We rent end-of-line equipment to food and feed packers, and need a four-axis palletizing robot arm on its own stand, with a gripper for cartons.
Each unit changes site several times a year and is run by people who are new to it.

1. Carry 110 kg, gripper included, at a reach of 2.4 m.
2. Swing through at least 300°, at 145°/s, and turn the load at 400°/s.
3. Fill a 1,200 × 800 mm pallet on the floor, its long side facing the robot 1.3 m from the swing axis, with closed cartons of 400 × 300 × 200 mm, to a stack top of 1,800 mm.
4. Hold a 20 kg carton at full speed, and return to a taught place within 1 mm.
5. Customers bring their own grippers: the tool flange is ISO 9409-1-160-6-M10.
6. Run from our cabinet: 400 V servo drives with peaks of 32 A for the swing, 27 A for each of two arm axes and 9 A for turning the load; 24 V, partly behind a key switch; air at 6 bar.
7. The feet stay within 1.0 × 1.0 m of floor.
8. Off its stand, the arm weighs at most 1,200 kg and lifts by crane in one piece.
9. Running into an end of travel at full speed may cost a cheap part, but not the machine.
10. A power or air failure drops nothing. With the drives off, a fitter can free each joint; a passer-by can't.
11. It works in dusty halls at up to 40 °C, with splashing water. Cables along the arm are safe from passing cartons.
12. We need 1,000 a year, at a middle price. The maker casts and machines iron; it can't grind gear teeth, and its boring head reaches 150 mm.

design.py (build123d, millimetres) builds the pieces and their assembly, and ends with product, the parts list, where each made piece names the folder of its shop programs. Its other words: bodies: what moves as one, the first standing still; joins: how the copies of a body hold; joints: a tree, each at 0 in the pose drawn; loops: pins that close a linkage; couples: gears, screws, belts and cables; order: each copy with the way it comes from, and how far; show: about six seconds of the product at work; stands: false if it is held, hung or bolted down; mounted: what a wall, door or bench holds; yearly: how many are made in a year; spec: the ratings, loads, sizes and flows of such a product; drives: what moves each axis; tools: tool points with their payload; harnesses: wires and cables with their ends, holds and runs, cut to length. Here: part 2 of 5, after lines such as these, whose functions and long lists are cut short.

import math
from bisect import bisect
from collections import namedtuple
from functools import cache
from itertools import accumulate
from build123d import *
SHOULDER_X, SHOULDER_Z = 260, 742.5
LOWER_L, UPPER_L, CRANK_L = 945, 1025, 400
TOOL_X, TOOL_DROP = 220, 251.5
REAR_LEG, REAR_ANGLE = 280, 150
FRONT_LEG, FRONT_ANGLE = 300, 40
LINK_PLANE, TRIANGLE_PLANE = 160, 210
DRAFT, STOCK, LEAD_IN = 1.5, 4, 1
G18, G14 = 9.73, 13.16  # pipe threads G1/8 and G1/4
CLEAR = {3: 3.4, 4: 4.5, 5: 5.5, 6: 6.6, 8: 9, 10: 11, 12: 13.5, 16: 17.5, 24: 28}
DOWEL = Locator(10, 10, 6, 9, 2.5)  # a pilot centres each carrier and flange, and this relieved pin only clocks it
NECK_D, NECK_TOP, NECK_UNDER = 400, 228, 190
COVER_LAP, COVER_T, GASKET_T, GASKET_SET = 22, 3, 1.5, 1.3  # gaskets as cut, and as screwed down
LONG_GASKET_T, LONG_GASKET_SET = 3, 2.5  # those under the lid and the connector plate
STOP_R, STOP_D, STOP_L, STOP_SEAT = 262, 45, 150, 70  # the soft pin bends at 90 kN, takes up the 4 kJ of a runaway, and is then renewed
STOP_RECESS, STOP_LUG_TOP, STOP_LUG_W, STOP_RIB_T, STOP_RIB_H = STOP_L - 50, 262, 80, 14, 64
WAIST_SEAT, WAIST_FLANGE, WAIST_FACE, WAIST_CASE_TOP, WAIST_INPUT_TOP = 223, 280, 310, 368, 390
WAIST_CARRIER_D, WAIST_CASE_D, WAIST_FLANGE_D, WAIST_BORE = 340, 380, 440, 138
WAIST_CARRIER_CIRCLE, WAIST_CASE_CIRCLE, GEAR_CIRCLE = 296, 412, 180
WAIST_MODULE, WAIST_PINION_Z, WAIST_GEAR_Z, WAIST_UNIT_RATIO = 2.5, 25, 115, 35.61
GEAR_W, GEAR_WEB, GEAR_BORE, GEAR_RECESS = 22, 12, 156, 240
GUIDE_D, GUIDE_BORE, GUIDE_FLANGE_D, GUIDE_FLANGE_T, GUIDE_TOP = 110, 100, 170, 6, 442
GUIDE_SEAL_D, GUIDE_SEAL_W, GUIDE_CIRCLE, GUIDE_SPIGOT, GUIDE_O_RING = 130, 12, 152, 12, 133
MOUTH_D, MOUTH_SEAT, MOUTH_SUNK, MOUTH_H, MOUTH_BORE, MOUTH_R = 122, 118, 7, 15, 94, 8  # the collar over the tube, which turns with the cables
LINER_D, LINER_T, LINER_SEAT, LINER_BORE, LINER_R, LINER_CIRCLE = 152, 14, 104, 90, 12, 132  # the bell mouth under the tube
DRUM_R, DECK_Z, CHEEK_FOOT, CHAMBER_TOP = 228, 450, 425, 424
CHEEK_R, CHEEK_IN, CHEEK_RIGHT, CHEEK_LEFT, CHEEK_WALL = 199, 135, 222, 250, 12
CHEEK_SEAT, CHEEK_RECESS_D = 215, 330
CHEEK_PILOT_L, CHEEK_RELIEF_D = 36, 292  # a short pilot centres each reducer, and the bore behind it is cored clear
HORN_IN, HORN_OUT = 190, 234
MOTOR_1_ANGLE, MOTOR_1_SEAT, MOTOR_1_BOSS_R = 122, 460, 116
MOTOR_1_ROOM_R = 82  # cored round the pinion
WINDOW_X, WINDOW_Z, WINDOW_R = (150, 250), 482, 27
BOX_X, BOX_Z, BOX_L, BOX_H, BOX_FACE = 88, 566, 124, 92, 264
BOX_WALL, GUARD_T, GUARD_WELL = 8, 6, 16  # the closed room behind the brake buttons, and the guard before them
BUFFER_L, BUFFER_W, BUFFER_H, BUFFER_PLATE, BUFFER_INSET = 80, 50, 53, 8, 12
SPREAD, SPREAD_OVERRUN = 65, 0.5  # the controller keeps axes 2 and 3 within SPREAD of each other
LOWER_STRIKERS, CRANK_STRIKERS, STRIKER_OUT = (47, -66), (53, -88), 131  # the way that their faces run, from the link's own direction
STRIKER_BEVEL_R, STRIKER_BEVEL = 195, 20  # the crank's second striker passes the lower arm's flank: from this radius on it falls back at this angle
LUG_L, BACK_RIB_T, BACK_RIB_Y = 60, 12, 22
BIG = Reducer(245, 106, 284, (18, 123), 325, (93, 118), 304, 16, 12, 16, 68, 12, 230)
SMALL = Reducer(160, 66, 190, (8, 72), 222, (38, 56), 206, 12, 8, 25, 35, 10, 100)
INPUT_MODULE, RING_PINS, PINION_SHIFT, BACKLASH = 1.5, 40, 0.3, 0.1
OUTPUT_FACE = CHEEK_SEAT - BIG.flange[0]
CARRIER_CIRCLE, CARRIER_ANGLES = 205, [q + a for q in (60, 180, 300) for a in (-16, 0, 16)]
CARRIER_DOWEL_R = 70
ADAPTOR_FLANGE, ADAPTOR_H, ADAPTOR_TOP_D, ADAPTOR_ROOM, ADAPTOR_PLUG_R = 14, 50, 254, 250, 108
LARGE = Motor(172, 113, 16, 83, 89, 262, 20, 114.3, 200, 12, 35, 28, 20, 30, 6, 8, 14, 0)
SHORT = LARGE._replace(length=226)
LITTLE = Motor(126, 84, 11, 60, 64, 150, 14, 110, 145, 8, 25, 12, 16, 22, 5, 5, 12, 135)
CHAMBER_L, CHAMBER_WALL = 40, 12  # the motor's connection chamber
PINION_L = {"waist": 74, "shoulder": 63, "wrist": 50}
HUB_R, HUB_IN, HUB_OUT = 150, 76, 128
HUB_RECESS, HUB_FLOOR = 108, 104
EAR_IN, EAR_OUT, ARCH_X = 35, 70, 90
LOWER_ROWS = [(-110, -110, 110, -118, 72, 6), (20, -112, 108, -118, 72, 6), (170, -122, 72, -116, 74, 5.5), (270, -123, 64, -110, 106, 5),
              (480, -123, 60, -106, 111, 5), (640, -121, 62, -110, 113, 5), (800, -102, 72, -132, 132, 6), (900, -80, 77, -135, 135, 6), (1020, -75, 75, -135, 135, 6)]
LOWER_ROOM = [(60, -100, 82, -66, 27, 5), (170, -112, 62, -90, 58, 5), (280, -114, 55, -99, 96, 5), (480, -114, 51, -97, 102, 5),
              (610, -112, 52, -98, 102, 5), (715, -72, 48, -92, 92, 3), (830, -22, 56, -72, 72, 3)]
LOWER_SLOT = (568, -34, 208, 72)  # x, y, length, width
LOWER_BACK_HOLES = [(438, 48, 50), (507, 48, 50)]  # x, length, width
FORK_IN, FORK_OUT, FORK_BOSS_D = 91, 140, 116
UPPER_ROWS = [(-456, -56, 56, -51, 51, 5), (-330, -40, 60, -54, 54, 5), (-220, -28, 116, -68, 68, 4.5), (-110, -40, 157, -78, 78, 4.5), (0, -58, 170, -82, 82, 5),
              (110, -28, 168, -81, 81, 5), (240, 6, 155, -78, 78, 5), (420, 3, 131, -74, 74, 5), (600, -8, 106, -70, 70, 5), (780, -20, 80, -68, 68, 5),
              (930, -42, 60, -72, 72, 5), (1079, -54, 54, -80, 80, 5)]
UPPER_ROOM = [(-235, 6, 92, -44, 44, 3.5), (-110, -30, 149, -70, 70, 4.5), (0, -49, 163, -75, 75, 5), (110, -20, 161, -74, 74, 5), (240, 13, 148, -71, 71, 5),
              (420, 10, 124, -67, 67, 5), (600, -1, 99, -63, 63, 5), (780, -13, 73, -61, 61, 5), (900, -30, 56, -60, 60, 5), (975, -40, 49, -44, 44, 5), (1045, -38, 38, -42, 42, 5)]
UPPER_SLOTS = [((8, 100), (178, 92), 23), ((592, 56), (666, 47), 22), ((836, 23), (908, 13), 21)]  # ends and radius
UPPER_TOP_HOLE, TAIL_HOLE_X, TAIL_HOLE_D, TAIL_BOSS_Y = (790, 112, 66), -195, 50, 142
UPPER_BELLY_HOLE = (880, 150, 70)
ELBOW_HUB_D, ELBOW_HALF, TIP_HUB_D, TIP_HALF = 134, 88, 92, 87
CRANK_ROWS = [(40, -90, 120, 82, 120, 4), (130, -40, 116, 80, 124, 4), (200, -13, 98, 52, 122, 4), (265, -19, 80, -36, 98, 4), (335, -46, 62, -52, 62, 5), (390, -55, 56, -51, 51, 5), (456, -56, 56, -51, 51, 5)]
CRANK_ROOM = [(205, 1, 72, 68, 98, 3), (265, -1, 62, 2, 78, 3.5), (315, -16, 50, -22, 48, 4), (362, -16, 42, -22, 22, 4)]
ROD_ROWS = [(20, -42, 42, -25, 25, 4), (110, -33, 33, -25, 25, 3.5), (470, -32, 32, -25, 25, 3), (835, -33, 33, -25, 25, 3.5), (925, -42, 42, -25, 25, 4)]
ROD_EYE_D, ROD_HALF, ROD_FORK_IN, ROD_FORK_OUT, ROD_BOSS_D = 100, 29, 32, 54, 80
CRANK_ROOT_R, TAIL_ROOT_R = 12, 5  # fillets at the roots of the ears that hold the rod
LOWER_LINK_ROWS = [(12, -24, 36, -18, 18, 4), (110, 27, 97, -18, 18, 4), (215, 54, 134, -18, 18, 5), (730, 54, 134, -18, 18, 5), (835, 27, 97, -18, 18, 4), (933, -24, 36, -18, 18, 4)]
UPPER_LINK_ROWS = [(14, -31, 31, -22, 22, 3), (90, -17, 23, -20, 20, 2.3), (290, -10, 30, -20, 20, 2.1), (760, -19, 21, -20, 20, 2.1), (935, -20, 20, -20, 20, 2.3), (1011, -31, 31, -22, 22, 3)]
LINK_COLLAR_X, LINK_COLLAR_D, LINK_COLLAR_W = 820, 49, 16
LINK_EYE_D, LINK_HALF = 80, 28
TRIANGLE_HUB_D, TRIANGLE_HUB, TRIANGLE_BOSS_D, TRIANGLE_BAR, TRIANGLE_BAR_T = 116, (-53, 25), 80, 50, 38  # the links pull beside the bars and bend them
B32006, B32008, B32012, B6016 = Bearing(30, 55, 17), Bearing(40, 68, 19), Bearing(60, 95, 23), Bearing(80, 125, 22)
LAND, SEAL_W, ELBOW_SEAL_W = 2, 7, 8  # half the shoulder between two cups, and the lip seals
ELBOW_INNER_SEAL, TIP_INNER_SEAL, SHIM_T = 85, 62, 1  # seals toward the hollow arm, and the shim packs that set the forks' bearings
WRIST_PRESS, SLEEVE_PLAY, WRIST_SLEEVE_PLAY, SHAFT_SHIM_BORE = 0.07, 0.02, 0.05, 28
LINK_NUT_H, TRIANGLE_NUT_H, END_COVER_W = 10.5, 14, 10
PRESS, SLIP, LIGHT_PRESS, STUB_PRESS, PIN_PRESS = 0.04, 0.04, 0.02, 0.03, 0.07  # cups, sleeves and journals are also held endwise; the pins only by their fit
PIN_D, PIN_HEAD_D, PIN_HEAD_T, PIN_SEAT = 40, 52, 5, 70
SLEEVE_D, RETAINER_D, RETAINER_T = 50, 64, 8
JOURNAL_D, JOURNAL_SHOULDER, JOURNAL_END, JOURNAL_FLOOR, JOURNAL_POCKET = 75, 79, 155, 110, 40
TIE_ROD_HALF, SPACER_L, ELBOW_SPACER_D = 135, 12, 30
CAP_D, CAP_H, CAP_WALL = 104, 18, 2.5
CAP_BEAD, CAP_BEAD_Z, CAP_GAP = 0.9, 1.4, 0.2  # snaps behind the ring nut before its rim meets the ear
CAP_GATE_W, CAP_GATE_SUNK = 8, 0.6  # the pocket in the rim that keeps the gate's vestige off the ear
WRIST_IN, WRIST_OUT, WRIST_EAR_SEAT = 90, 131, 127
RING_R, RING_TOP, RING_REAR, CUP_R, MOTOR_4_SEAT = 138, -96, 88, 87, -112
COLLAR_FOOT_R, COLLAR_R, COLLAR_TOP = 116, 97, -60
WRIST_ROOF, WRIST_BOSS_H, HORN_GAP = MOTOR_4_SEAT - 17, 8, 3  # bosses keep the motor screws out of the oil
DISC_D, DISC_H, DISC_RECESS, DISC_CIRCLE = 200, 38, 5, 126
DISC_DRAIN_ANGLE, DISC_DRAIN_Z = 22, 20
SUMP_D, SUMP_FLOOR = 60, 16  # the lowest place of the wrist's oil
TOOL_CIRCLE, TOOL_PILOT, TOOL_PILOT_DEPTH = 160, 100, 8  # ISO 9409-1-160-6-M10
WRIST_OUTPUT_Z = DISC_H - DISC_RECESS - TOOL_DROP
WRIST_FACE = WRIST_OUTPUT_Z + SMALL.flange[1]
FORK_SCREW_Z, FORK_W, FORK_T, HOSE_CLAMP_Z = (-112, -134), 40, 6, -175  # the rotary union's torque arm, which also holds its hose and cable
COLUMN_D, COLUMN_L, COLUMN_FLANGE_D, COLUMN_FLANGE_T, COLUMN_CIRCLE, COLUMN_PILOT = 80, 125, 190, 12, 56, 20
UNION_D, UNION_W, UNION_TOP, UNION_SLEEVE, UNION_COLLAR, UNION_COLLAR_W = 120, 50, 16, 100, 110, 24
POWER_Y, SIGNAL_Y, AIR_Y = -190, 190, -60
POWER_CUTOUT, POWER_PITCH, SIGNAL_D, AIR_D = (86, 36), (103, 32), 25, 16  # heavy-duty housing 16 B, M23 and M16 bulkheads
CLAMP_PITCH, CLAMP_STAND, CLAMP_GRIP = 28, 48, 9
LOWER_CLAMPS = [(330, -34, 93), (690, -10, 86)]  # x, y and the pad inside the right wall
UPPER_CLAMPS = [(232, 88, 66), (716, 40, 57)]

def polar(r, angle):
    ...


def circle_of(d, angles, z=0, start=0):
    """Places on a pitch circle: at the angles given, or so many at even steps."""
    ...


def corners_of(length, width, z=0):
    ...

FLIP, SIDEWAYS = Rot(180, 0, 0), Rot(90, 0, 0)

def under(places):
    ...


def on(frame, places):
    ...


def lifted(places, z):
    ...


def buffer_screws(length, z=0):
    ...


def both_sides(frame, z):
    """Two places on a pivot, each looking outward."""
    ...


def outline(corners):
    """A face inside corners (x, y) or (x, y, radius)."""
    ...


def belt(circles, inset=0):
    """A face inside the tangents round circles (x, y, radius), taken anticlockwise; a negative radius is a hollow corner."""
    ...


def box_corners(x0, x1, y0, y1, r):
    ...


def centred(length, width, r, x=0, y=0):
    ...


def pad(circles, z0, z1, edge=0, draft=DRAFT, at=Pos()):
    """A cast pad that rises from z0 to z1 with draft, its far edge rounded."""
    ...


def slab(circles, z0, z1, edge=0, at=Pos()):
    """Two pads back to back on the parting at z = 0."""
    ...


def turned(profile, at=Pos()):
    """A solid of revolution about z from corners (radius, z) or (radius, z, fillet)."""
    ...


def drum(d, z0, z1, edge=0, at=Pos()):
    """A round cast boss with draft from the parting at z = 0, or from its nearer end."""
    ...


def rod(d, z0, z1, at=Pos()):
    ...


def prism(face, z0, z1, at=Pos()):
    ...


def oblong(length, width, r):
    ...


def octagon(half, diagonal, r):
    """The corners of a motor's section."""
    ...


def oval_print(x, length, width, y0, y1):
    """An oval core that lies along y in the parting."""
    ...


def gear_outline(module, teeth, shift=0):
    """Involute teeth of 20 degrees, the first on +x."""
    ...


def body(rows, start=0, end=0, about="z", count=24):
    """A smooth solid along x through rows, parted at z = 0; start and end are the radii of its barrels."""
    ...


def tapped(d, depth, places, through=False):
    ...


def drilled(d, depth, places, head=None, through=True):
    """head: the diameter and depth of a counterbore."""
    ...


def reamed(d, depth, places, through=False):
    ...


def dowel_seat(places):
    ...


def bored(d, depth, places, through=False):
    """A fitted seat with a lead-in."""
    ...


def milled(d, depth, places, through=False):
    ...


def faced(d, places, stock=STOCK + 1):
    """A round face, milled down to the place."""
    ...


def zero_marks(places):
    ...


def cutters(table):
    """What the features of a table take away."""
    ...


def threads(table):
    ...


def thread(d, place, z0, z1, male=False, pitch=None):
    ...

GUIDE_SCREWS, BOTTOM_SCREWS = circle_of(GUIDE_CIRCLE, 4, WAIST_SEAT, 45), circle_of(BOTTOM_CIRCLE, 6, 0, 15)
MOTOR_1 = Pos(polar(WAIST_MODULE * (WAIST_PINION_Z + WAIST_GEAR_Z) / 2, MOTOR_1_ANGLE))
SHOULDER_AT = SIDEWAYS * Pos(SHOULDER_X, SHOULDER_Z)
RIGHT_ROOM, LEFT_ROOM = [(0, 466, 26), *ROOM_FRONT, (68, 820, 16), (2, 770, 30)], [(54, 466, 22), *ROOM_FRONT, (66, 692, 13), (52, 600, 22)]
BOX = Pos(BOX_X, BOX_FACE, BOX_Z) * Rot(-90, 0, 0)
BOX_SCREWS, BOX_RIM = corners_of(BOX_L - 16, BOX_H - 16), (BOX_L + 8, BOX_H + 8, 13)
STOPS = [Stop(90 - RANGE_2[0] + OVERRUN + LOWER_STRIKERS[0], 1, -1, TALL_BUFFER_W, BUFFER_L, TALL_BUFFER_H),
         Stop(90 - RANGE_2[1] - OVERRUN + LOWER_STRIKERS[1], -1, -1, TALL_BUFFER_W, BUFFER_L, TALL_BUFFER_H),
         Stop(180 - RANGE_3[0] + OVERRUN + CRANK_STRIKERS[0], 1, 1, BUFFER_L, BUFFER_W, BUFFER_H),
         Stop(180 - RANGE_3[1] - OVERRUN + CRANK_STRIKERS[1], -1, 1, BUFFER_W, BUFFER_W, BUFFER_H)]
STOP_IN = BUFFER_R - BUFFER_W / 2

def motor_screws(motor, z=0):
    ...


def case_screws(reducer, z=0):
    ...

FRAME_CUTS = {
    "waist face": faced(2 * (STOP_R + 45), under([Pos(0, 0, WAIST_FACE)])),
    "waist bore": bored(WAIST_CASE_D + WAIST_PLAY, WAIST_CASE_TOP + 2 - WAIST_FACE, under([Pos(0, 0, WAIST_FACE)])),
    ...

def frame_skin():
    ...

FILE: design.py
@cache
def frame_cores():
    """The gear chamber, and the room in each cheek with its window and bore."""
    window = [(x, WINDOW_Z, WINDOW_R) for x in WINDOW_X]
    bore, gear = WAIST_CASE_D / 2 - STOCK, WAIST_MODULE * WAIST_GEAR_Z / 2 + 12
    with BuildPart() as chamber:
        add(turned([(0, WAIST_FACE - 20), (bore, WAIST_FACE - 20), (bore, WAIST_INPUT_TOP + 10, 12), (gear, CHAMBER_TOP, 12),
                    (GUIDE_D / 2, CHAMBER_TOP), (GUIDE_D / 2, DECK_Z + 20), (0, DECK_Z + 20)]))
        add(turned([(0, 369), (16, 369, 4), (17, 382), (MOTOR_1_ROOM_R, 388, 16), (MOTOR_1_ROOM_R, CHAMBER_TOP - 2, 8), (53, CHAMBER_TOP + 4, 4),
                    (53, MOTOR_1_SEAT + 20), (0, MOTOR_1_SEAT + 20)], MOTOR_1))
    with BuildPart() as rooms:
        for side, out, room in ((1, CHEEK_RIGHT, RIGHT_ROOM), (-1, CHEEK_LEFT, LEFT_ROOM)):
            add(pad(room, side * (CHEEK_IN + CHEEK_WALL), side * (out - CHEEK_WALL), 8, at=SIDEWAYS))
            add(pad(window, side * (CHEEK_IN - 15), side * (out + 40), at=SIDEWAYS))
        x, z = BOX_X + BOX_L / 2 - 7, BOX_Z - BOX_H / 2 + 7
        partition = outline([(0, z - BOX_WALL), (x + BOX_WALL, z - BOX_WALL, 16), (x + BOX_WALL, SHOULDER_Z), (x, SHOULDER_Z), (x, z, 8), (0, z)])
        add(prism(partition, -CHEEK_LEFT, -CHEEK_IN, SIDEWAYS), mode=Mode.SUBTRACT)
        add(pad(box_corners(15 - BOX_L / 2, BOX_L / 2 - 15, 15 - BOX_H / 2, BOX_H / 2 - 15, 8), -40, 30, at=BOX))
        add([drum(BIG.case_d - 2 * STOCK + 2, 0, 150, at=p) for p in both_sides(SHOULDER_AT, CHEEK_IN - 10)])
        add([drum(CHEEK_RELIEF_D, 0, CHEEK_SEAT - CHEEK_PILOT_L - CHEEK_IN + 8, at=p) for p in both_sides(SHOULDER_AT, CHEEK_IN - 8)])
    return [chamber.part, rooms.part]


def make_frame():
    with BuildPart() as frame:
        add(frame_skin())
        add(frame_cores(), mode=Mode.SUBTRACT)
        add(prism(oblong(LARGE.flange + 4, LARGE.flange + 4, 10), MOTOR_1_SEAT, MOTOR_1_SEAT + STOCK, MOTOR_1), mode=Mode.SUBTRACT)
        add(prism(oblong(*BOX_RIM), 0, 2 * STOCK, BOX), mode=Mode.SUBTRACT)  # gasket seat
        add(cutters(FRAME_CUTS), mode=Mode.SUBTRACT)
    return frame.part


# ---------------------------------------------------------------- lower arm and crank


def hub_cuts(hub):
    """The seat for a shoulder reducer's carrier."""
    return {
        "hub face": faced(2 * HUB_R + 4, [hub * Pos(0, 0, HUB_OUT)]),
        "carrier seat": bored(BIG.carrier_d, HUB_OUT - OUTPUT_FACE, [hub * Pos(0, 0, HUB_OUT)]),
        "carrier screws": tapped(16, 27, on(hub, circle_of(CARRIER_CIRCLE, CARRIER_ANGLES, OUTPUT_FACE))),
        "carrier dowel": dowel_seat([hub * Pos(-CARRIER_DOWEL_R, 0, OUTPUT_FACE)]),
    }


def hub_recess(hub):
    return drum(HUB_RECESS, HUB_FLOOR - HUB_OUT - 10, 0, 10, hub * Pos(0, 0, HUB_OUT + 10))


def striker_inside(s):
    return CHEEK_IN + 1 - s.axial


def striker(angle, s):
    """A tooth on a hub, whose face covers that of its buffer. Beside the link."""
    face, back = BUFFER_H - s.high, [(HUB_R - 5, -110, 12)] * (abs(angle) < 70)
    corners = [(HUB_R - 20, face, 0), (STOP_IN + s.radial + 4, face, 4), (STOP_IN + s.radial, face - 22, 10), *back, (HUB_R - 50, -90, 0)]
    return prism(outline([(x, s.way * y, r) for x, y, r in corners[::-s.way]]), *sorted(s.side * z for z in (striker_inside(s), STRIKER_OUT)), Rot(0, 0, angle))


def fork_cuts(pivot, inside, outside, boss):
    """The two ears of a fork, bored for the sleeves."""
    return {"ear faces": faced(boss, both_sides(pivot, outside)), "ear bores": bored(SLEEVE_D, outside - inside, both_sides(pivot, outside), True)}


def eye_cuts(name, pivots, half, outside, bearing, depth, seal=None):
    """An eye, bored from both sides for the cups of two bearings; seal: the diameter and width of a lip seal behind each."""
    mouths = [p for pivot in pivots for p in both_sides(pivot, half)]
    floors = lifted(mouths, -depth)
    behind = {f"{name} seal seats": bored(seal[0], seal[1] + 1, floors)} if seal else {f"{name} shoulders": milled(shoulder_bore(bearing), LAND, floors, True)}
    return {f"{name} faces": faced(outside + 2, mouths), f"{name} bearing seats": bored(bearing.d - PRESS, depth, mouths), **behind}


def shoulder_bore(bearing):
    return bearing.d - 7


def clamp_screws(clamps):
    return [Pos(x, y + s * CLAMP_PITCH / 2, z + CLAMP_GRIP) for x, y, z in clamps for s in (1, -1)]


def clamp_holes(clamps, sunk):
    return drilled(CLEAR[6], CLAMP_GRIP + sunk, lifted(clamp_screws(clamps), sunk), (14, sunk))


def clamp_pads(clamps):
    return [pad([(x, y - CLAMP_PITCH / 2, 15), (x, y + CLAMP_PITCH / 2, 15)], z + 20, z, draft=8) for x, y, z in clamps]


ELBOW_AT = Pos(LOWER_L, 0)
# The rod's lower eye meets the first buffer when the linkage folds, its upper eye the second when it stretches
FOLDED = polar(CRANK_L, 90 - SPREAD - SPREAD_OVERRUN)
BACK_SEATS = [Pos(x, FOLDED.Y - ROD_EYE_D / 2 - BUFFER_H) * Rot(-90, 0, 0) * Rot(0, 0, 90) for x in (FOLDED.X, LOWER_L - FOLDED.X)]
BACK_SCREWS = [seat * p for seat in BACK_SEATS for p in buffer_screws(BUFFER_L)]
LOWER_CUTS = {
    **hub_cuts(FLIP),
    "ear face": faced(B6016.d + 30, [Pos(0, 0, EAR_OUT)]),
    "support bearing seat": bored(B6016.d, B6016.w + 1, [Pos(0, 0, EAR_OUT)]),  # the reducers locate arm and crank: the outer ring floats, and the play of C4 takes their offset
    "fork faces": faced(FORK_BOSS_D + 2, both_sides(ELBOW_AT, FORK_OUT)),
    "journal bores": bored(JOURNAL_D, FORK_OUT - FORK_IN, both_sides(ELBOW_AT, FORK_OUT), True),
    "clamp screws": clamp_holes(LOWER_CLAMPS, 30),
    "buffer screws": tapped(8, 14, BACK_SCREWS),
    "zero mark": zero_marks([Pos(0, 1 - HUB_R, 12 - HUB_OUT) * SIDEWAYS]),
}


@cache
def lower_arm_skin():
    with BuildPart() as skin:
        add(body(LOWER_ROWS, start=110, end=75, count=44))
        add(drum(2 * HUB_R, -HUB_OUT - STOCK, -HUB_IN, 10))
        add([striker(a, s) for a, s in zip(LOWER_STRIKERS, STOPS)])
        add([prism(oblong(BUFFER_W + 8, BUFFER_L + 8, 6), -8, 0, seat) for seat in BACK_SEATS])
        add(hub_recess(FLIP), mode=Mode.SUBTRACT)
        add(drum(B6016.d + 26, EAR_IN, EAR_OUT + STOCK))
        add(drum(FORK_BOSS_D + 6, -FORK_OUT - STOCK, FORK_OUT + STOCK, at=ELBOW_AT))
    return skin.part


@cache
def lower_arm_cores():
    x, y, length, width = LOWER_SLOT
    arch = slab(box_corners(-230, ARCH_X, -190, 190, 40), -HUB_IN, EAR_IN, 24)
    fork = slab([(612, -190, 38), (1050, -190, 38), (1050, 150, 38), (738, 150, 38), (738, 78, 38), (768, -24, -30)], -FORK_IN, FORK_IN, 32)
    slot = slab(box_corners(x - length / 2 - 3, x + length / 2 + 3, y - width / 2 - 3, y + width / 2 + 3, 28), -150, 150)
    bores = [drum(B6016.d - 14, 0, EAR_OUT + 40), drum(JOURNAL_D - 6, -FORK_OUT - 40, FORK_OUT + 40, at=ELBOW_AT)]
    ribs = [prism(oblong(2 * FORK_OUT, BACK_RIB_T, 4), BACK_RIB_Y - p.position.Y, 0, p) + rod(18, -28, 0, p) for p in BACK_SCREWS]
    return [body(LOWER_ROOM).cut(*clamp_pads(LOWER_CLAMPS), *ribs), arch, fork, slot, *bores, *(oval_print(*hole, 20, 110) for hole in LOWER_BACK_HOLES)]


def make_lower_arm():
    with BuildPart() as arm:
        add(lower_arm_skin())
        for core in lower_arm_cores():
            add(core, mode=Mode.SUBTRACT)
        add(cutters(LOWER_CUTS), mode=Mode.SUBTRACT)
    return arm.part


CRANK_PIN = Pos(CRANK_L, 0)
STUB_END, STUB_COLLAR = EAR_OUT - B6016.w, B6016.bore + 12
CRANK_CUTS = {**hub_cuts(Pos()), **fork_cuts(CRANK_PIN, ROD_FORK_IN, ROD_FORK_OUT, ROD_BOSS_D + 2),
              "zero mark": zero_marks([Pos(-HUB_R, 0, HUB_OUT - 12) * Rot(0, -90, 0)])}


def crank_body(rows, **more):
    """Parted at y = 0, through both pivots."""
    return Rot(-90, 0, 0) * body([(x, -z1, -z0, y0, y1, n) for x, y0, y1, z0, z1, n in rows], **more)


@cache
def crank_skin():
    first, second = (striker(a, s) for a, s in zip(CRANK_STRIKERS, STOPS[2:]))
    heel, slope = Vector(STRIKER_BEVEL_R, striker_inside(STOPS[3])), polar(BUFFER_W, STRIKER_BEVEL)
    low, high = heel - slope, heel + slope
    bevel = turned([(low.X, low.Y), (high.X, low.Y), (high.X, high.Y)])
    with BuildPart() as skin:
        add(crank_body(CRANK_ROWS, end=56, about="y", count=32))
        add(turned([(0, STUB_END - STOCK), (STUB_COLLAR / 2 + 3, STUB_END - STOCK), (STUB_COLLAR / 2 + 3, HUB_IN + 2, 3), (HUB_R, HUB_IN + 5, 8),
                    (HUB_R, HUB_OUT + STOCK, 8), (0, HUB_OUT + STOCK)]))
        add([first, second - bevel])
        add([hub_recess(Pos()), drum(B6016.bore - 30, 0, 46, 8, Pos(0, 0, STUB_END - 10))], mode=Mode.SUBTRACT)
        add(rod(ROD_BOSS_D, -70, 70, CRANK_PIN) & slab(box_corners(-60, 60, -ROD_FORK_OUT - STOCK, ROD_FORK_OUT + STOCK, 5), -50, 50, at=CRANK_PIN * SIDEWAYS))
    return skin.part


def rod_gap(pivot, root):
    """The room in a fork for the rod's eye and its swing."""
    return slab([(24, 90, 20), (-90, 90, 20), (-130, -130, 20), (210, -130, 20), (150, -42, 20), (66, 54, -20)], -ROD_FORK_IN, ROD_FORK_IN, root, pivot)


@cache
def crank_cores():
    return [crank_body(CRANK_ROOM, count=12), rod_gap(CRANK_PIN * Rot(0, 180, 0), CRANK_ROOT_R), rod(SLEEVE_D - 2 * STOCK, -90, 90, CRANK_PIN)]


def make_crank():
    with BuildPart() as crank:
        add(crank_skin())
        for core in crank_cores():
            add(core, mode=Mode.SUBTRACT)
        r, wide = (B6016.bore + STUB_PRESS) / 2, STUB_COLLAR / 2 + 5
        add(turned([(0, STUB_END), (r - LEAD_IN, STUB_END), (r, STUB_END + LEAD_IN), (r, EAR_OUT), (wide, EAR_OUT), (wide, 0), (0, 0)]), mode=Mode.SUBTRACT)
        add(cutters(CRANK_CUTS), mode=Mode.SUBTRACT)
    return crank.part


# ---------------------------------------------------------------- upper arm

TAIL_AT, TIP_AT = Pos(-CRANK_L, 0), Pos(UPPER_L, 0)
TAIL_HOLE = Pos(TAIL_HOLE_X, TAIL_BOSS_Y) * Rot(-90, 0, 0)
UPPER_CUTS = {
    **fork_cuts(TAIL_AT, ROD_FORK_IN, ROD_FORK_OUT, ROD_BOSS_D + 2),
    **eye_cuts("elbow", [Pos()], ELBOW_HALF, ELBOW_HUB_D, B32012, ELBOW_HALF - JOURNAL_SHOULDER + B32012.w, (ELBOW_INNER_SEAL, ELBOW_SEAL_W)),
    **eye_cuts("tip", [TIP_AT], TIP_HALF, TIP_HUB_D, B32008, B32008.w + SEAL_W + 1, (TIP_INNER_SEAL, SEAL_W)),
    "clamp screws": clamp_holes(UPPER_CLAMPS, 6),
}


@cache
def upper_arm_skin():
    with BuildPart() as skin:
        add(body(UPPER_ROWS, start=56, end=54, count=64))
        add(drum(ROD_BOSS_D, -ROD_FORK_OUT - STOCK, ROD_FORK_OUT + STOCK, at=TAIL_AT))
        add(drum(ELBOW_HUB_D, -ELBOW_HALF - STOCK, ELBOW_HALF + STOCK, 6))
        add(drum(TIP_HUB_D, -TIP_HALF - STOCK, TIP_HALF + STOCK, 5, TIP_AT))
        add(turned([(0, -40), (TAIL_HOLE_D / 2 + 14, -40), (TAIL_HOLE_D / 2 + 9, 0, 3), (0, 0)], TAIL_HOLE))
    return skin.part


@cache
def upper_arm_cores():
    seats = [drum(ELBOW_HUB_D + 2, -53, 0, 6, p) for p in both_sides(Pos(), JOURNAL_SHOULDER - B32012.w + 40)]
    room = body(UPPER_ROOM, count=32).cut(*seats, *clamp_pads(UPPER_CLAMPS))
    slots = [slab([(*a, r + 2), (*b, r + 2)], -120, 120) for a, b, r in UPPER_SLOTS]
    belly = slab(box_corners(-70, 150, -130, 30, 30), -42, 42, 22)
    nose = slab(box_corners(4, 110, -30, 30, 16), -32, 32, 12, TIP_AT * Rot(0, 0, 38))
    bores = [drum(d - 6, -half - 40, half + 40, at=p) for d, half, p in ((SLEEVE_D, ROD_FORK_OUT, TAIL_AT), (ELBOW_INNER_SEAL, ELBOW_HALF, Pos()), (TIP_INNER_SEAL - 1, TIP_HALF, TIP_AT))]
    return [room, *slots, belly, nose, rod_gap(TAIL_AT, TAIL_ROOT_R), *bores, oval_print(*UPPER_TOP_HOLE, 40, 130), oval_print(*UPPER_BELLY_HOLE, -90, 0),
            turned([(0, -60), (TAIL_HOLE_D / 2, -60), (TAIL_HOLE_D / 2, 30), (0, 32)], TAIL_HOLE)]


def make_upper_arm():
    with BuildPart() as arm:
        add(upper_arm_skin())
        for core in upper_arm_cores():
            add(core, mode=Mode.SUBTRACT)
        add(cutters(UPPER_CUTS), mode=Mode.SUBTRACT)
    return arm.part


# ---------------------------------------------------------------- rod, links and triangle

Link = namedtuple("Link", "rows length eye half bearing")
PARALLEL_ROD = Link(tuple(ROD_ROWS), LOWER_L, ROD_EYE_D, ROD_HALF, B32008)
LOWER_LINK = Link(tuple(LOWER_LINK_ROWS), LOWER_L, LINK_EYE_D, LINK_HALF, B32006)
UPPER_LINK = Link(tuple(UPPER_LINK_ROWS), UPPER_L, LINK_EYE_D, LINK_HALF, B32006)


def link_cuts(link):
    return eye_cuts("eye", [Pos(), Pos(link.length, 0)], link.half, link.eye, link.bearing, link.half - LAND)


def link_skin(link):
    with BuildPart() as skin:
        add(body(link.rows))
        add([drum(link.eye, -link.half - STOCK, link.half + STOCK, 7, Pos(x, 0)) for x in (0, link.length)])
        if link == UPPER_LINK:
            r, half = LINK_COLLAR_D / 2, LINK_COLLAR_W / 2
            add(turned([(0, -r - half), (r, -half, 3), (r, half, 3), (0, r + half)], Pos(LINK_COLLAR_X, 0) * Rot(0, 90, 0)))
    return skin.part


def link_cores(link):
    return [drum(shoulder_bore(link.bearing) - 6, -link.half - 30, link.half + 30, at=Pos(x, 0)) for x in (0, link.length)]


def link_casting(link):
    with BuildPart() as casting:
        add(link_skin(link))
        add(link_cores(link), mode=Mode.SUBTRACT)
        add(cutters(link_cuts(link)), mode=Mode.SUBTRACT)
    return casting.part


def make_parallel_rod():
    return link_casting(PARALLEL_ROD)


def make_lower_link():
    return link_casting(LOWER_LINK)


def make_upper_link():
    return link_casting(UPPER_LINK)


TRIANGLE_PINS = [Pos(polar(REAR_LEG, REAR_ANGLE)), Pos(polar(FRONT_LEG, FRONT_ANGLE))]
TRIANGLE_BOSS = (HORN_IN - TRIANGLE_PLANE, LINK_PLANE + PIN_SEAT - TRIANGLE_PLANE)
TRIANGLE_MIDDLE = JOURNAL_END + SPACER_L + B32012.w + LAND
TRIANGLE_CUTS = {
    "hub faces": faced(TRIANGLE_HUB_D + 2, [Pos(0, 0, TRIANGLE_HUB[1]), Pos(0, 0, TRIANGLE_HUB[0]) * FLIP]),
    "outer bearing seat": bored(B32012.d - PRESS, TRIANGLE_PLANE + TRIANGLE_HUB[1] - TRIANGLE_MIDDLE - LAND, [Pos(0, 0, TRIANGLE_HUB[1])]),
    "inner bearing seat": bored(B32012.d - PRESS, TRIANGLE_MIDDLE - LAND - TRIANGLE_PLANE - TRIANGLE_HUB[0], [Pos(0, 0, TRIANGLE_HUB[0]) * FLIP]),
    "shoulder": milled(shoulder_bore(B32012), 2 * LAND, [Pos(0, 0, TRIANGLE_MIDDLE + LAND - TRIANGLE_PLANE)], True),
    "pin seats": faced(TRIANGLE_BOSS_D + 2, lifted(TRIANGLE_PINS, TRIANGLE_BOSS[1])),
    "pin bores": bored(PIN_D, TRIANGLE_BOSS[1] - TRIANGLE_BOSS[0], lifted(TRIANGLE_PINS, TRIANGLE_BOSS[1]), True),
}


@cache
def triangle_skin():
    corners = [Vector(0, 20), *(p.position for p in TRIANGLE_PINS)]
    with BuildPart() as skin:
        add(drum(TRIANGLE_HUB_D, TRIANGLE_HUB[0] - STOCK, TRIANGLE_HUB[1] + STOCK, 8))
        for a, b in zip(corners, corners[1:] + corners[:1]):
            ends = [p + (q - p).normalized() * 18 for p, q in ((a, b), (b, a))]
            add(slab([(p.X, p.Y, TRIANGLE_BAR / 2) for p in ends], -TRIANGLE_BAR_T / 2, TRIANGLE_BAR_T / 2, 10) - drum(TRIANGLE_BOSS_D - 10, -30, 30, at=Pos(a)) - drum(TRIANGLE_BOSS_D - 10, -30, 30, at=Pos(b)))
        add([drum(TRIANGLE_BOSS_D, TRIANGLE_BOSS[0], TRIANGLE_BOSS[1] + STOCK, 2, p) for p in TRIANGLE_PINS])
    return skin.part


def triangle_cores():
    return [drum(shoulder_bore(B32012) - 6, TRIANGLE_HUB[0] - 35, TRIANGLE_HUB[1] + 35), *(drum(PIN_D - 7, -50, 50, at=p) for p in TRIANGLE_PINS)]


def make_triangle():
    with BuildPart() as triangle:
        add(triangle_skin())
        add(triangle_cores(), mode=Mode.SUBTRACT)
        add(cutters(TRIANGLE_CUTS), mode=Mode.SUBTRACT)
    return triangle.part


# ---------------------------------------------------------------- wrist housing

TOOL_AXIS = Pos(TOOL_X, 0)
WRIST_PIN = polar(FRONT_LEG, FRONT_ANGLE)
WRIST_LEFT = [(0, 0, 54), (128, -104, 36), (172, -112, 28)]
WRIST_RIGHT = [(0, 0, 54), (128, -104, 36), (180, -108, 32), (WRIST_PIN.X, WRIST_PIN.Y, 46), (62, 98, -42)]
HORN_PANEL = [(118, -20, 12), (176, -62, 12), (208, 122, 12)]
HORN_FACE = LINK_PLANE - LINK_HALF - HORN_GAP
HORN_EYE, HORN_SEAT = SIDEWAYS * Pos(WRIST_PIN.X, WRIST_PIN.Y, HORN_FACE), SIDEWAYS * Pos(WRIST_PIN.X, WRIST_PIN.Y, LINK_PLANE - PIN_SEAT) * FLIP
FORK_SCREWS = [Pos(RING_REAR, 0, z) * Rot(0, -90, 0) for z in FORK_SCREW_Z]
WRIST_CLAMP = SIDEWAYS * Pos(62, -66, -WRIST_IN) * Rot(0, 0, 25)
WRIST_FILLER = TOOL_AXIS * Pos(0, RING_R - 3, -136) * Rot(-90, 0, 0)

WRIST_CUTS = {
    **fork_cuts(SIDEWAYS, WRIST_IN, WRIST_EAR_SEAT, RETAINER_D + 4),
    "horn face": faced(LINK_EYE_D + 8, [HORN_EYE]),
    "pin seat": faced(PIN_HEAD_D + 4, [HORN_SEAT]),
    "pin bore": bored(PIN_D, HORN_FACE + PIN_SEAT - LINK_PLANE, [HORN_SEAT], True),
    "reducer face": faced(2 * RING_R, under([Pos(TOOL_X, 0, WRIST_FACE)])),
    "reducer bore": bored(SMALL.case_d, SMALL.case[1] - SMALL.flange[1] + 0.05, under([Pos(TOOL_X, 0, WRIST_FACE)])),
    "reducer screws": tapped(8, 19, on(TOOL_AXIS, under(case_screws(SMALL, WRIST_FACE)))),
    "motor pilot": bored(LITTLE.pilot, 21, under([Pos(TOOL_X, 0, WRIST_ROOF)]), True),
    "motor screws": tapped(8, 16, on(TOOL_AXIS, motor_screws(LITTLE, MOTOR_4_SEAT))),
    "zero mark": zero_marks([TOOL_AXIS * Pos(SMALL.flange_d / 2 + 12, 0, WRIST_FACE + 4) * Rot(0, 90, 0)]),
    "fork screws": tapped(6, 14, FORK_SCREWS),
    "clamp": tapped(8, 13, [WRIST_CLAMP]),
    "oil way": drilled(8, 66, lifted([WRIST_FILLER], 4), (22, 4)),
    "oil filler": tapped(G14, 14, [WRIST_FILLER]),
}


@cache
def wrist_skin():
    low, r = WRIST_FACE - STOCK, SMALL.flange_d / 2 + 12
    with BuildPart() as skin:
        add(pad(WRIST_RIGHT, 0, WRIST_OUT, 14, at=SIDEWAYS))
        add(pad(WRIST_LEFT, 0, -WRIST_OUT, 14, at=SIDEWAYS))
        add(pad([(x, y, r + 6) for x, y, r in HORN_PANEL], WRIST_OUT + 2, WRIST_OUT - 12, 5, 25, SIDEWAYS), mode=Mode.SUBTRACT)
        add(turned([(0, low), (r, low), (r, -152, 3), (RING_R, -148, 6), (RING_R, RING_TOP, 20), (0, RING_TOP)], TOOL_AXIS))
        gap = outline([(-100, -200), (RING_REAR, -200), (RING_REAR, RING_TOP, 6), (400, RING_TOP), (400, 300), (-100, 300)])
        add(prism(gap, -WRIST_IN, WRIST_IN, SIDEWAYS), mode=Mode.SUBTRACT)
        add(turned([(0, RING_TOP), (COLLAR_FOOT_R, RING_TOP), (COLLAR_R + 5, RING_TOP + 12, 16), (COLLAR_R, COLLAR_TOP, 4), (0, COLLAR_TOP)], TOOL_AXIS))
        add(drum(PIN_HEAD_D + 16, 0, 2 * STOCK, 2, HORN_SEAT * Pos(0, 0, -STOCK)))  # boss of the pin's seat
    return skin.part


def wrist_cores():
    bore, pilot, step, roof = SMALL.case_d / 2 - STOCK, LITTLE.pilot / 2 - STOCK, WRIST_OUTPUT_Z + SMALL.case[1] - 2, WRIST_ROOF
    bosses = [pad([(LITTLE.circle / 2, 0, 9), (88, 0, 9)], roof + 1, roof - WRIST_BOSS_H, 2, at=TOOL_AXIS * Rot(0, 0, a)) for a in range(45, 360, 90)]
    return [turned([(0, WRIST_FACE - 20), (bore, WRIST_FACE - 20), (bore, step), (82, step), (82, roof, 3), (pilot, roof), (pilot, MOTOR_4_SEAT + STOCK),
                    (CUP_R + 2, MOTOR_4_SEAT + STOCK, 2), (CUP_R + 2, COLLAR_TOP + 20), (0, COLLAR_TOP + 20)], TOOL_AXIS).cut(*bosses)]


def make_wrist_housing():
    with BuildPart() as housing:
        add(wrist_skin())
        add(wrist_cores(), mode=Mode.SUBTRACT)
        add(rod(2 * CUP_R, MOTOR_4_SEAT, MOTOR_4_SEAT + 2 * STOCK, TOOL_AXIS), mode=Mode.SUBTRACT)
        add(cutters(WRIST_CUTS), mode=Mode.SUBTRACT)
    return housing.part


# ---------------------------------------------------------------- motor adaptor and covers

ADAPTOR_CUTS = {
    "motor seat": faced(ADAPTOR_TOP_D + 6, [Pos(0, 0, ADAPTOR_H)]),
    "joint face": faced(BIG.flange_d + 4, [FLIP]),
    "case pilot": bored(BIG.case_d, BIG.case[1] - BIG.flange[1], [FLIP]),
    "motor pilot": bored(LARGE.pilot, 12, under([Pos(0, 0, ADAPTOR_H - 12)]), True),
    "case screws": drilled(CLEAR[12], ADAPTOR_FLANGE + 3, case_screws(BIG, ADAPTOR_FLANGE + 3), (22, 3)),
    "motor screws": tapped(12, 22, motor_screws(LARGE, ADAPTOR_H)),
    "oil plugs": tapped(G14, ADAPTOR_H - 10, circle_of(2 * ADAPTOR_PLUG_R, 2, ADAPTOR_H), True),
}


def adaptor_casting():
    rim, top, pilot, case = BIG.flange_d / 2 + 1, ADAPTOR_TOP_D / 2, LARGE.pilot / 2 - STOCK, BIG.case_d / 2 - STOCK
    return turned([(pilot + 1, ADAPTOR_H - 12), (72, ADAPTOR_H - 12, 5), (84, 10, 5), (ADAPTOR_ROOM / 2, 10, 3), (ADAPTOR_ROOM / 2 + 1, 2), (case, 2, 2), (case + 1, -STOCK),
                   (rim, -STOCK), (rim - 0.6, ADAPTOR_FLANGE + 2, 3), (top + 10, ADAPTOR_FLANGE + 2, 4), (top, ADAPTOR_H + STOCK, 8), (pilot, ADAPTOR_H + STOCK)])


def make_motor_adaptor():
    with BuildPart() as adaptor:
        add(adaptor_casting())
        add(cutters(ADAPTOR_CUTS), mode=Mode.SUBTRACT)
    return adaptor.part


def motor_section(motor, inset=0):
    return octagon(motor.half - inset, motor.diagonal - inset, motor.half / 3 - inset)


def cover_screws(motor, z=0):
    """On the four flats that have no gland."""
    return circle_of(2 * motor.half - CHAMBER_WALL, 4, z) if motor.gland_angle else circle_of(2 * motor.diagonal - CHAMBER_WALL, 4, z, 45)


COVER_GRIP = 7


def cover_cuts(motor):
    return {"screw holes": drilled(CLEAR[5], motor.cover, cover_screws(motor, motor.cover), (CHAMBER_WALL + 1, motor.cover - COVER_GRIP))}


def cover_casting(motor):
    return pad(motor_section(motor), 0, motor.cover, motor.cover / 2 - 1, 3) - cover_hollow(motor)


def cover_hollow(motor):
    return pad(motor_section(motor, CHAMBER_WALL + 2), 0, motor.cover - 5, 4, 3)


def motor_cover(motor):
    with BuildPart() as cover:
        add(cover_casting(motor))
        add(cutters(cover_cuts(motor)), mode=Mode.SUBTRACT)
    return cover.part


def make_motor_cover():
    return motor_cover(LARGE)


def make_wrist_motor_cover():
    return motor_cover(LITTLE)


CAP_SKIRT = CAP_D / 2 - CAP_WALL
CAP_PROFILE = [(0, CAP_H - CAP_WALL), (CAP_SKIRT - 0.3, CAP_H - CAP_WALL, 1.5), (CAP_SKIRT - 0.1, CAP_BEAD_Z + 0.8), (CAP_SKIRT - CAP_BEAD, CAP_BEAD_Z), (CAP_SKIRT, 0),
               (CAP_D / 2, 0), (CAP_D / 2 - 0.5, CAP_H, 4), (0, CAP_H)]


def gate_pocket(reach):
    return pad(box_corners(CAP_SKIRT - 6, reach, -CAP_GATE_W / 2, CAP_GATE_W / 2, 2), 0, CAP_GATE_SUNK, draft=30)


def make_elbow_cap():
    with BuildPart() as cap:
        revolve(SIDEWAYS * outline(CAP_PROFILE), Axis.Z)
        add(gate_pocket(CAP_D), mode=Mode.SUBTRACT)
    return cap.part


# ---------------------------------------------------------------- turned pieces
# Outside and inside run from the start along z, as (diameter, to z). Grooves are (diameter, from, to), threads (diameter, pitch, from, to).

Round = namedtuple("Round", "start outside inside grooves threads holes edge root", defaults=((), (), (), {}, LEAD_IN, 0))


def stepped(start, steps, edge, side=1, root=0):
    """Corners (radius, z) of a stepped outside (side 1) or inside (side -1), with a chamfer on each edge that stands out, and root left in each corner."""
    points, far = [], -side * 1000
    for (before, z0), (d, z1), (after, _) in zip([(far, start), *steps], steps, [*steps[1:], (far, 0)]):
        first, last = (edge * (side * (d - other) > 2 * edge) - root * (side * (d - other) < 0) for other in (before, after))
        points += [(d / 2 - side * first, z0), (d / 2, z0 + abs(first)), (d / 2, z1 - abs(last)), (d / 2 - side * last, z1)]
    return list(dict.fromkeys(points))


def turned_piece(piece, *features):
    inside = stepped(piece.start, piece.inside, piece.edge, -1, piece.root) if piece.inside else [(0, piece.start), (0, piece.outside[-1][1])]
    with BuildPart() as part:
        with BuildSketch(Plane.XZ):
            Polygon(*stepped(piece.start, piece.outside, piece.edge), *inside[::-1], align=None)
            for d, z0, z1 in piece.grooves:
                inner = bool(piece.inside) and d < piece.inside[-1][0] + 8
                with Locations((0 if inner else d / 2, z0)):
                    Rectangle(d / 2, z1 - z0, align=Align.MIN, mode=Mode.SUBTRACT)
        revolve(axis=Axis.Z)
        for cut in (*features, *[cutters(piece.holes)] * bool(piece.holes)):
            add(cut, mode=Mode.SUBTRACT)
    return part.part


def round_threads(piece):
    return [*(thread(d, Pos(), z0, z1, True, pitch) for d, pitch, z0, z1 in piece.threads), *threads(piece.holes)]


PAIR = LAND + B32006.w
LINK_PIN = Round(-PAIR - LINK_NUT_H, [(B32006.bore, PAIR), (PIN_D, LINK_HALF + 2), (PIN_D + PIN_PRESS, PIN_SEAT), (PIN_HEAD_D, PIN_SEAT + PIN_HEAD_T)],
                 grooves=[(B32006.bore - 2.4, -PAIR, 3 - PAIR)], threads=[(B32006.bore, 1.5, -PAIR - LINK_NUT_H, -PAIR)])
CONE_SUNK = SEAL_W + 1


def pivot_shaft(seat):
    """With the shim pack on its end it is 0.1 short of the fork as measured: the retainers clamp the ears, and then go home on the shaft."""
    half = seat - SHIM_T / 2
    return Round(-half, [(B32008.bore - 0.02, half)], holes={"end threads": tapped(8, 20, both_sides(Pos(), half))})


def pivot_sleeve(half, seat, press=LIGHT_PRESS, play=SLEEVE_PLAY):
    """It is pressed home through a shim pack, which sets the preload, and the retainer keeps it there; the groove in its bore takes a puller."""
    length = seat - half + CONE_SUNK - SHIM_T
    return Round(0, [(SLEEVE_D, CONE_SUNK + 2), (SLEEVE_D + press, length)], [(B32008.bore + play, length)], [(B32008.bore + 4, length - 8, length - 4)], edge=0.5)


ROD_SHAFT, WRIST_SHAFT = pivot_shaft(ROD_FORK_OUT), pivot_shaft(WRIST_EAR_SEAT)
ROD_SLEEVE, WRIST_SLEEVE = pivot_sleeve(ROD_HALF, ROD_FORK_OUT), pivot_sleeve(TIP_HALF, WRIST_EAR_SEAT, WRIST_PRESS, WRIST_SLEEVE_PLAY)
RETAINER = Round(0, [(RETAINER_D, RETAINER_T)], holes={"screw hole": drilled(CLEAR[8], RETAINER_T, [Pos(0, 0, RETAINER_T)])}, edge=1.5)
JOURNAL_START, JOURNAL_RELIEF = JOURNAL_SHOULDER - B32012.w, (JOURNAL_D - 3, FORK_OUT - 4, FORK_OUT)
JOURNAL_STEPS = [(B32012.bore, JOURNAL_SHOULDER), (JOURNAL_D, FORK_IN), (JOURNAL_D + LIGHT_PRESS, FORK_OUT - 2), (JOURNAL_D, JOURNAL_END)]
TRIANGLE_NUT = TRIANGLE_MIDDLE + LAND + B32012.w
JOURNAL_TIP, JOURNAL_TAIL = JOURNAL_START - ELBOW_SEAL_W - 3, TRIANGLE_NUT + TRIANGLE_NUT_H + 1
# The tie rod, tightened to 120 N m (37 kN), clamps the journals on the spacer between their tips, so that its pull passes the bearings by.
# The shim pack at the spacer is picked for 0.1 (4 kN) of preload with the rod tight. The ring nuts only centre the arm, and are run up snug
LEFT_JOURNAL = Round(JOURNAL_TIP, JOURNAL_STEPS, [(CLEAR[16], JOURNAL_FLOOR), (JOURNAL_POCKET, JOURNAL_END)], [JOURNAL_RELIEF], [(JOURNAL_D, 2, FORK_OUT, JOURNAL_END)])
RIGHT_JOURNAL = Round(JOURNAL_TIP, [*JOURNAL_STEPS, (B32012.bore, JOURNAL_TAIL)], [(CLEAR[16], JOURNAL_FLOOR + 80), (JOURNAL_POCKET, JOURNAL_TAIL)],
                      [JOURNAL_RELIEF, (B32012.bore - 3, TRIANGLE_NUT - 4, TRIANGLE_NUT)], [*LEFT_JOURNAL.threads, (B32012.bore, 2, TRIANGLE_NUT, JOURNAL_TAIL)])
TIE_ROD_END = RIGHT_JOURNAL.inside[0][1] + TIE_ROD_HALF - JOURNAL_FLOOR
TIE_ROD = Round(-TIE_ROD_HALF, [(16, TIE_ROD_END)], threads=[(16, 2, -TIE_ROD_HALF, 32 - TIE_ROD_HALF), (16, 2, TIE_ROD_END - 32, TIE_ROD_END)], edge=1.5)
ELBOW_SPACER = Round(SHIM_T - JOURNAL_TIP, [(ELBOW_SPACER_D, JOURNAL_TIP)], holes={"bore": drilled(16.5, 2 * JOURNAL_TIP, [Pos(0, 0, JOURNAL_TIP)])}, edge=0.5)
JOURNAL_SPACER = Round(0, [(JOURNAL_D, SPACER_L)], [(B32012.bore + 0.1, SPACER_L)])
STOP_PIN = Round(0, [(STOP_D - SLIP, STOP_L)], holes={"screw hole": drilled(CLEAR[10], STOP_L, [FLIP], (18, STOP_RECESS))})
GUIDE_RING_Z = WAIST_SEAT + GUIDE_SPIGOT / 2
GUIDE_TUBE = Round(WAIST_SEAT - GUIDE_FLANGE_T, [(GUIDE_D - SLIP, GUIDE_TOP)], [(GUIDE_BORE, GUIDE_TOP)], edge=1.5)
CABLE_COLLAR = Round(-MOUTH_SUNK, [(MOUTH_SEAT + 0.1, 0), (MOUTH_D, MOUTH_H)], [(MOUTH_BORE, MOUTH_H)], edge=0.5)
LINER_SCREWS = circle_of(LINER_CIRCLE, 4, LINER_T)
CABLE_LINER = Round(NECK_UNDER - GUIDE_TUBE.start + 1, [(LINER_SEAT - 0.3, 0), (LINER_D, LINER_T)], [(LINER_BORE, LINER_T)], holes={"screws": drilled(CLEAR[5], LINER_T, LINER_SCREWS)}, edge=1.5)
GUIDE_FLANGE = Round(GUIDE_TUBE.start, [(GUIDE_FLANGE_D, WAIST_SEAT), (WAIST_BORE - 0.1, WAIST_SEAT + GUIDE_SPIGOT)], [(GUIDE_D, WAIST_SEAT + GUIDE_SPIGOT)],
                     [(GUIDE_O_RING, GUIDE_RING_Z - 2, GUIDE_RING_Z + 2)], holes={"screws": drilled(CLEAR[5], GUIDE_FLANGE_T, GUIDE_SCREWS)})
DISC_SCREWS, DISC_DOWEL = circle_of(DISC_CIRCLE, 6, 0, -15), Rot(0, 0, 195) * Pos(DISC_CIRCLE / 2, 0)
TOOL_SCREWS, TOOL_DOWEL, DECK_DOWEL = circle_of(TOOL_CIRCLE, 6), Pos(0, TOOL_CIRCLE / 2), Pos(COLUMN_CIRCLE / 2, 0)
DECK_TURN, DISC_DRAIN = Rot(0, 0, 90), Rot(0, 0, DISC_DRAIN_ANGLE) * Pos(DISC_D / 2, 0, DISC_DRAIN_Z) * Rot(0, 90, 0)
TOOL_DISC = Round(0, [(DISC_D, DISC_H)], [(TOOL_PILOT, TOOL_PILOT_DEPTH), (SUMP_D, DISC_H - DISC_RECESS), (SMALL.carrier_d, DISC_H)],
                  holes={"carrier screws": drilled(CLEAR[12], DISC_H - DISC_RECESS, under(DISC_SCREWS), (20, 13)), "carrier dowel": dowel_seat(lifted([DISC_DOWEL], DISC_H - DISC_RECESS)),
                         "tool screws": tapped(10, 18, under(TOOL_SCREWS)), "tool dowel": reamed(DOWEL.d, 13, under([TOOL_DOWEL])),
                         "drain way": drilled(8, (DISC_D - SUMP_D) / 2 + 1, [DISC_DRAIN]), "drain plug": tapped(G14, 12, [DISC_DRAIN]),
                         "zero mark": zero_marks([Pos(DISC_D / 2, 0, DISC_H - 7) * Rot(0, 90, 0)])})
COLUMN = Round(-COLUMN_L - 6, [(COLUMN_PILOT - SLIP, -COLUMN_L), (COLUMN_D - SLIP, -UNION_TOP), (UNION_SLEEVE, -COLUMN_FLANGE_T), (COLUMN_FLANGE_D, 0), (TOOL_PILOT - SLIP, 6)],
               holes={"tool screws": drilled(CLEAR[10], COLUMN_FLANGE_T, TOOL_SCREWS), "tool dowel": reamed(DOWEL.shank, COLUMN_FLANGE_T, [TOOL_DOWEL], True),
                      "deck screws": tapped(10, 22, under(circle_of(COLUMN_CIRCLE, 4, -COLUMN_L, 45))), "deck dowel": dowel_seat(under(lifted([DECK_TURN * DECK_DOWEL], -COLUMN_L)))})
GEAR_SCREWS = circle_of(GEAR_CIRCLE, 8, GEAR_WEB)
WAIST_GEAR = Round(0, [(WAIST_MODULE * (WAIST_GEAR_Z + 2), GEAR_W)], [(GEAR_BORE, GEAR_WEB), (GEAR_RECESS, GEAR_W)], holes={"screw holes": drilled(CLEAR[8], GEAR_WEB, GEAR_SCREWS)}, edge=0.5, root=3)
Pinion = namedtuple("Pinion", "motor length module teeth shift width neck")
WAIST_PINION = Pinion(SHORT, PINION_L["waist"], WAIST_MODULE, WAIST_PINION_Z, 0, GEAR_W + 4, 28)  # hobbed and hardened; no machine here grinds flanks
SHOULDER_PINION = Pinion(LARGE, PINION_L["shoulder"], INPUT_MODULE, BIG.pinion, PINION_SHIFT, BIG.gear_w + 4, 21)
WRIST_PINION = Pinion(LITTLE, PINION_L["wrist"], INPUT_MODULE, SMALL.pinion, PINION_SHIFT, SMALL.gear_w + 3, 22)


def pinion_blank(p):
    steps = [(p.module * (p.teeth + 2 + 2 * p.shift), p.width), (p.neck, p.length - p.motor.shank_l - 1), (p.motor.shank, p.length)]
    return Round(0, steps, holes={"screw hole": drilled(CLEAR[p.motor.screw], p.length, [Pos(0, 0, p.length)])}, edge=0.5)


def key_seat(p):
    """The floor of the keyway, to DIN 6885."""
    return Pos(p.motor.shank / 2 - p.motor.key / 2 - 0.5, 0, p.length - p.motor.shank_l / 2) * Rot(0, 90, 0)


def key_outline(motor):
    reach = (motor.shank_l - 8 - motor.key) / 2
    return belt([(-reach, 0, motor.key / 2), (reach, 0, motor.key / 2)])


def toothed(blank, module, teeth, shift, width):
    with BuildPart() as gear:
        add(blank)
        with BuildSketch():
            Circle(module * teeth)
            add(gear_outline(module, teeth, shift), mode=Mode.SUBTRACT)
        extrude(amount=width, mode=Mode.SUBTRACT)
    return gear.part


def pinion(p):
    return toothed(turned_piece(pinion_blank(p), prism(key_outline(p.motor), 0, p.motor.key, key_seat(p))), p.module, p.teeth, p.shift, p.width)


def countersink(d, place):
    return turned([(0, 0), (1.12 * d, 0), (0, -1.12 * d)], place)


def make_waist_pinion():
    return pinion(WAIST_PINION)


def make_shoulder_pinion():
    return pinion(SHOULDER_PINION)


def make_wrist_pinion():
    return pinion(WRIST_PINION)


def make_waist_gear():
    return toothed(turned_piece(WAIST_GEAR), WAIST_MODULE, WAIST_GEAR_Z, 0, GEAR_W)


def make_retainer():
    return turned_piece(RETAINER, countersink(8, Pos(0, 0, RETAINER_T)))


def make_tie_rod():
    return turned_piece(TIE_ROD)


def make_link_pin():
    return turned_piece(LINK_PIN)


def make_rod_shaft():
    return turned_piece(ROD_SHAFT)


def make_wrist_shaft():
    return turned_piece(WRIST_SHAFT)


def make_rod_sleeve():
    return turned_piece(ROD_SLEEVE)


def make_wrist_sleeve():
    return turned_piece(WRIST_SLEEVE)


def make_left_journal():
    return turned_piece(LEFT_JOURNAL)


def make_right_journal():
    return turned_piece(RIGHT_JOURNAL)


def make_journal_spacer():
    return turned_piece(JOURNAL_SPACER)


def make_stop_pin():
    return turned_piece(STOP_PIN)


def make_elbow_spacer():
    return turned_piece(ELBOW_SPACER)


def bell_mouth(bore, high, radius):
    return turned([(0, 0), (bore / 2, 0), (bore / 2, high, radius), (bore, high), (0, 2 * high)])


def make_cable_collar():
    return turned_piece(CABLE_COLLAR, bell_mouth(MOUTH_BORE, MOUTH_H, MOUTH_R))


def make_cable_liner():
    return turned_piece(CABLE_LINER, bell_mouth(LINER_BORE, LINER_T, LINER_R), *(countersink(5, p) for p in LINER_SCREWS))


def make_guide_tube():
    return turned_piece(GUIDE_TUBE)


def make_guide_flange():
    return turned_piece(GUIDE_FLANGE, *(countersink(5, p) for p in GUIDE_SCREWS))


def make_tool_disc():
    (pilot, floor), *_ = TOOL_DISC.inside
    with BuildPart() as disc:
        add(turned_piece(TOOL_DISC))
        add(rod(pilot, floor, SUMP_FLOOR))
    return disc.part


def make_column():
    return turned_piece(COLUMN)


# ---------------------------------------------------------------- plates, covers and gaskets
# The rim and each window are corners (x, y, radius) of a belt; holes are (diameter, places).

Flat = namedtuple("Flat", "t rim holes windows taps", defaults=((), (), {}))


def gasket(length, width, screws):
    return Flat(LONG_GASKET_T, centred(length, width, 10), [(CLEAR[6], screws)], [centred(length - 2 * COVER_LAP, width - 2 * COVER_LAP, 8)])


def motor_gasket(motor):
    return Flat(GASKET_T, motor_section(motor), [(CLEAR[5], cover_screws(motor))], [motor_section(motor, CHAMBER_WALL)])


POWER_AT, SIGNAL_AT, AIR_AT = (Pos(y, 0) for y in (POWER_Y, SIGNAL_Y, AIR_Y))
POWER_SCREWS, SIGNAL_SCREWS = on(POWER_AT, corners_of(*POWER_PITCH)), on(SIGNAL_AT, corners_of(28, 28))
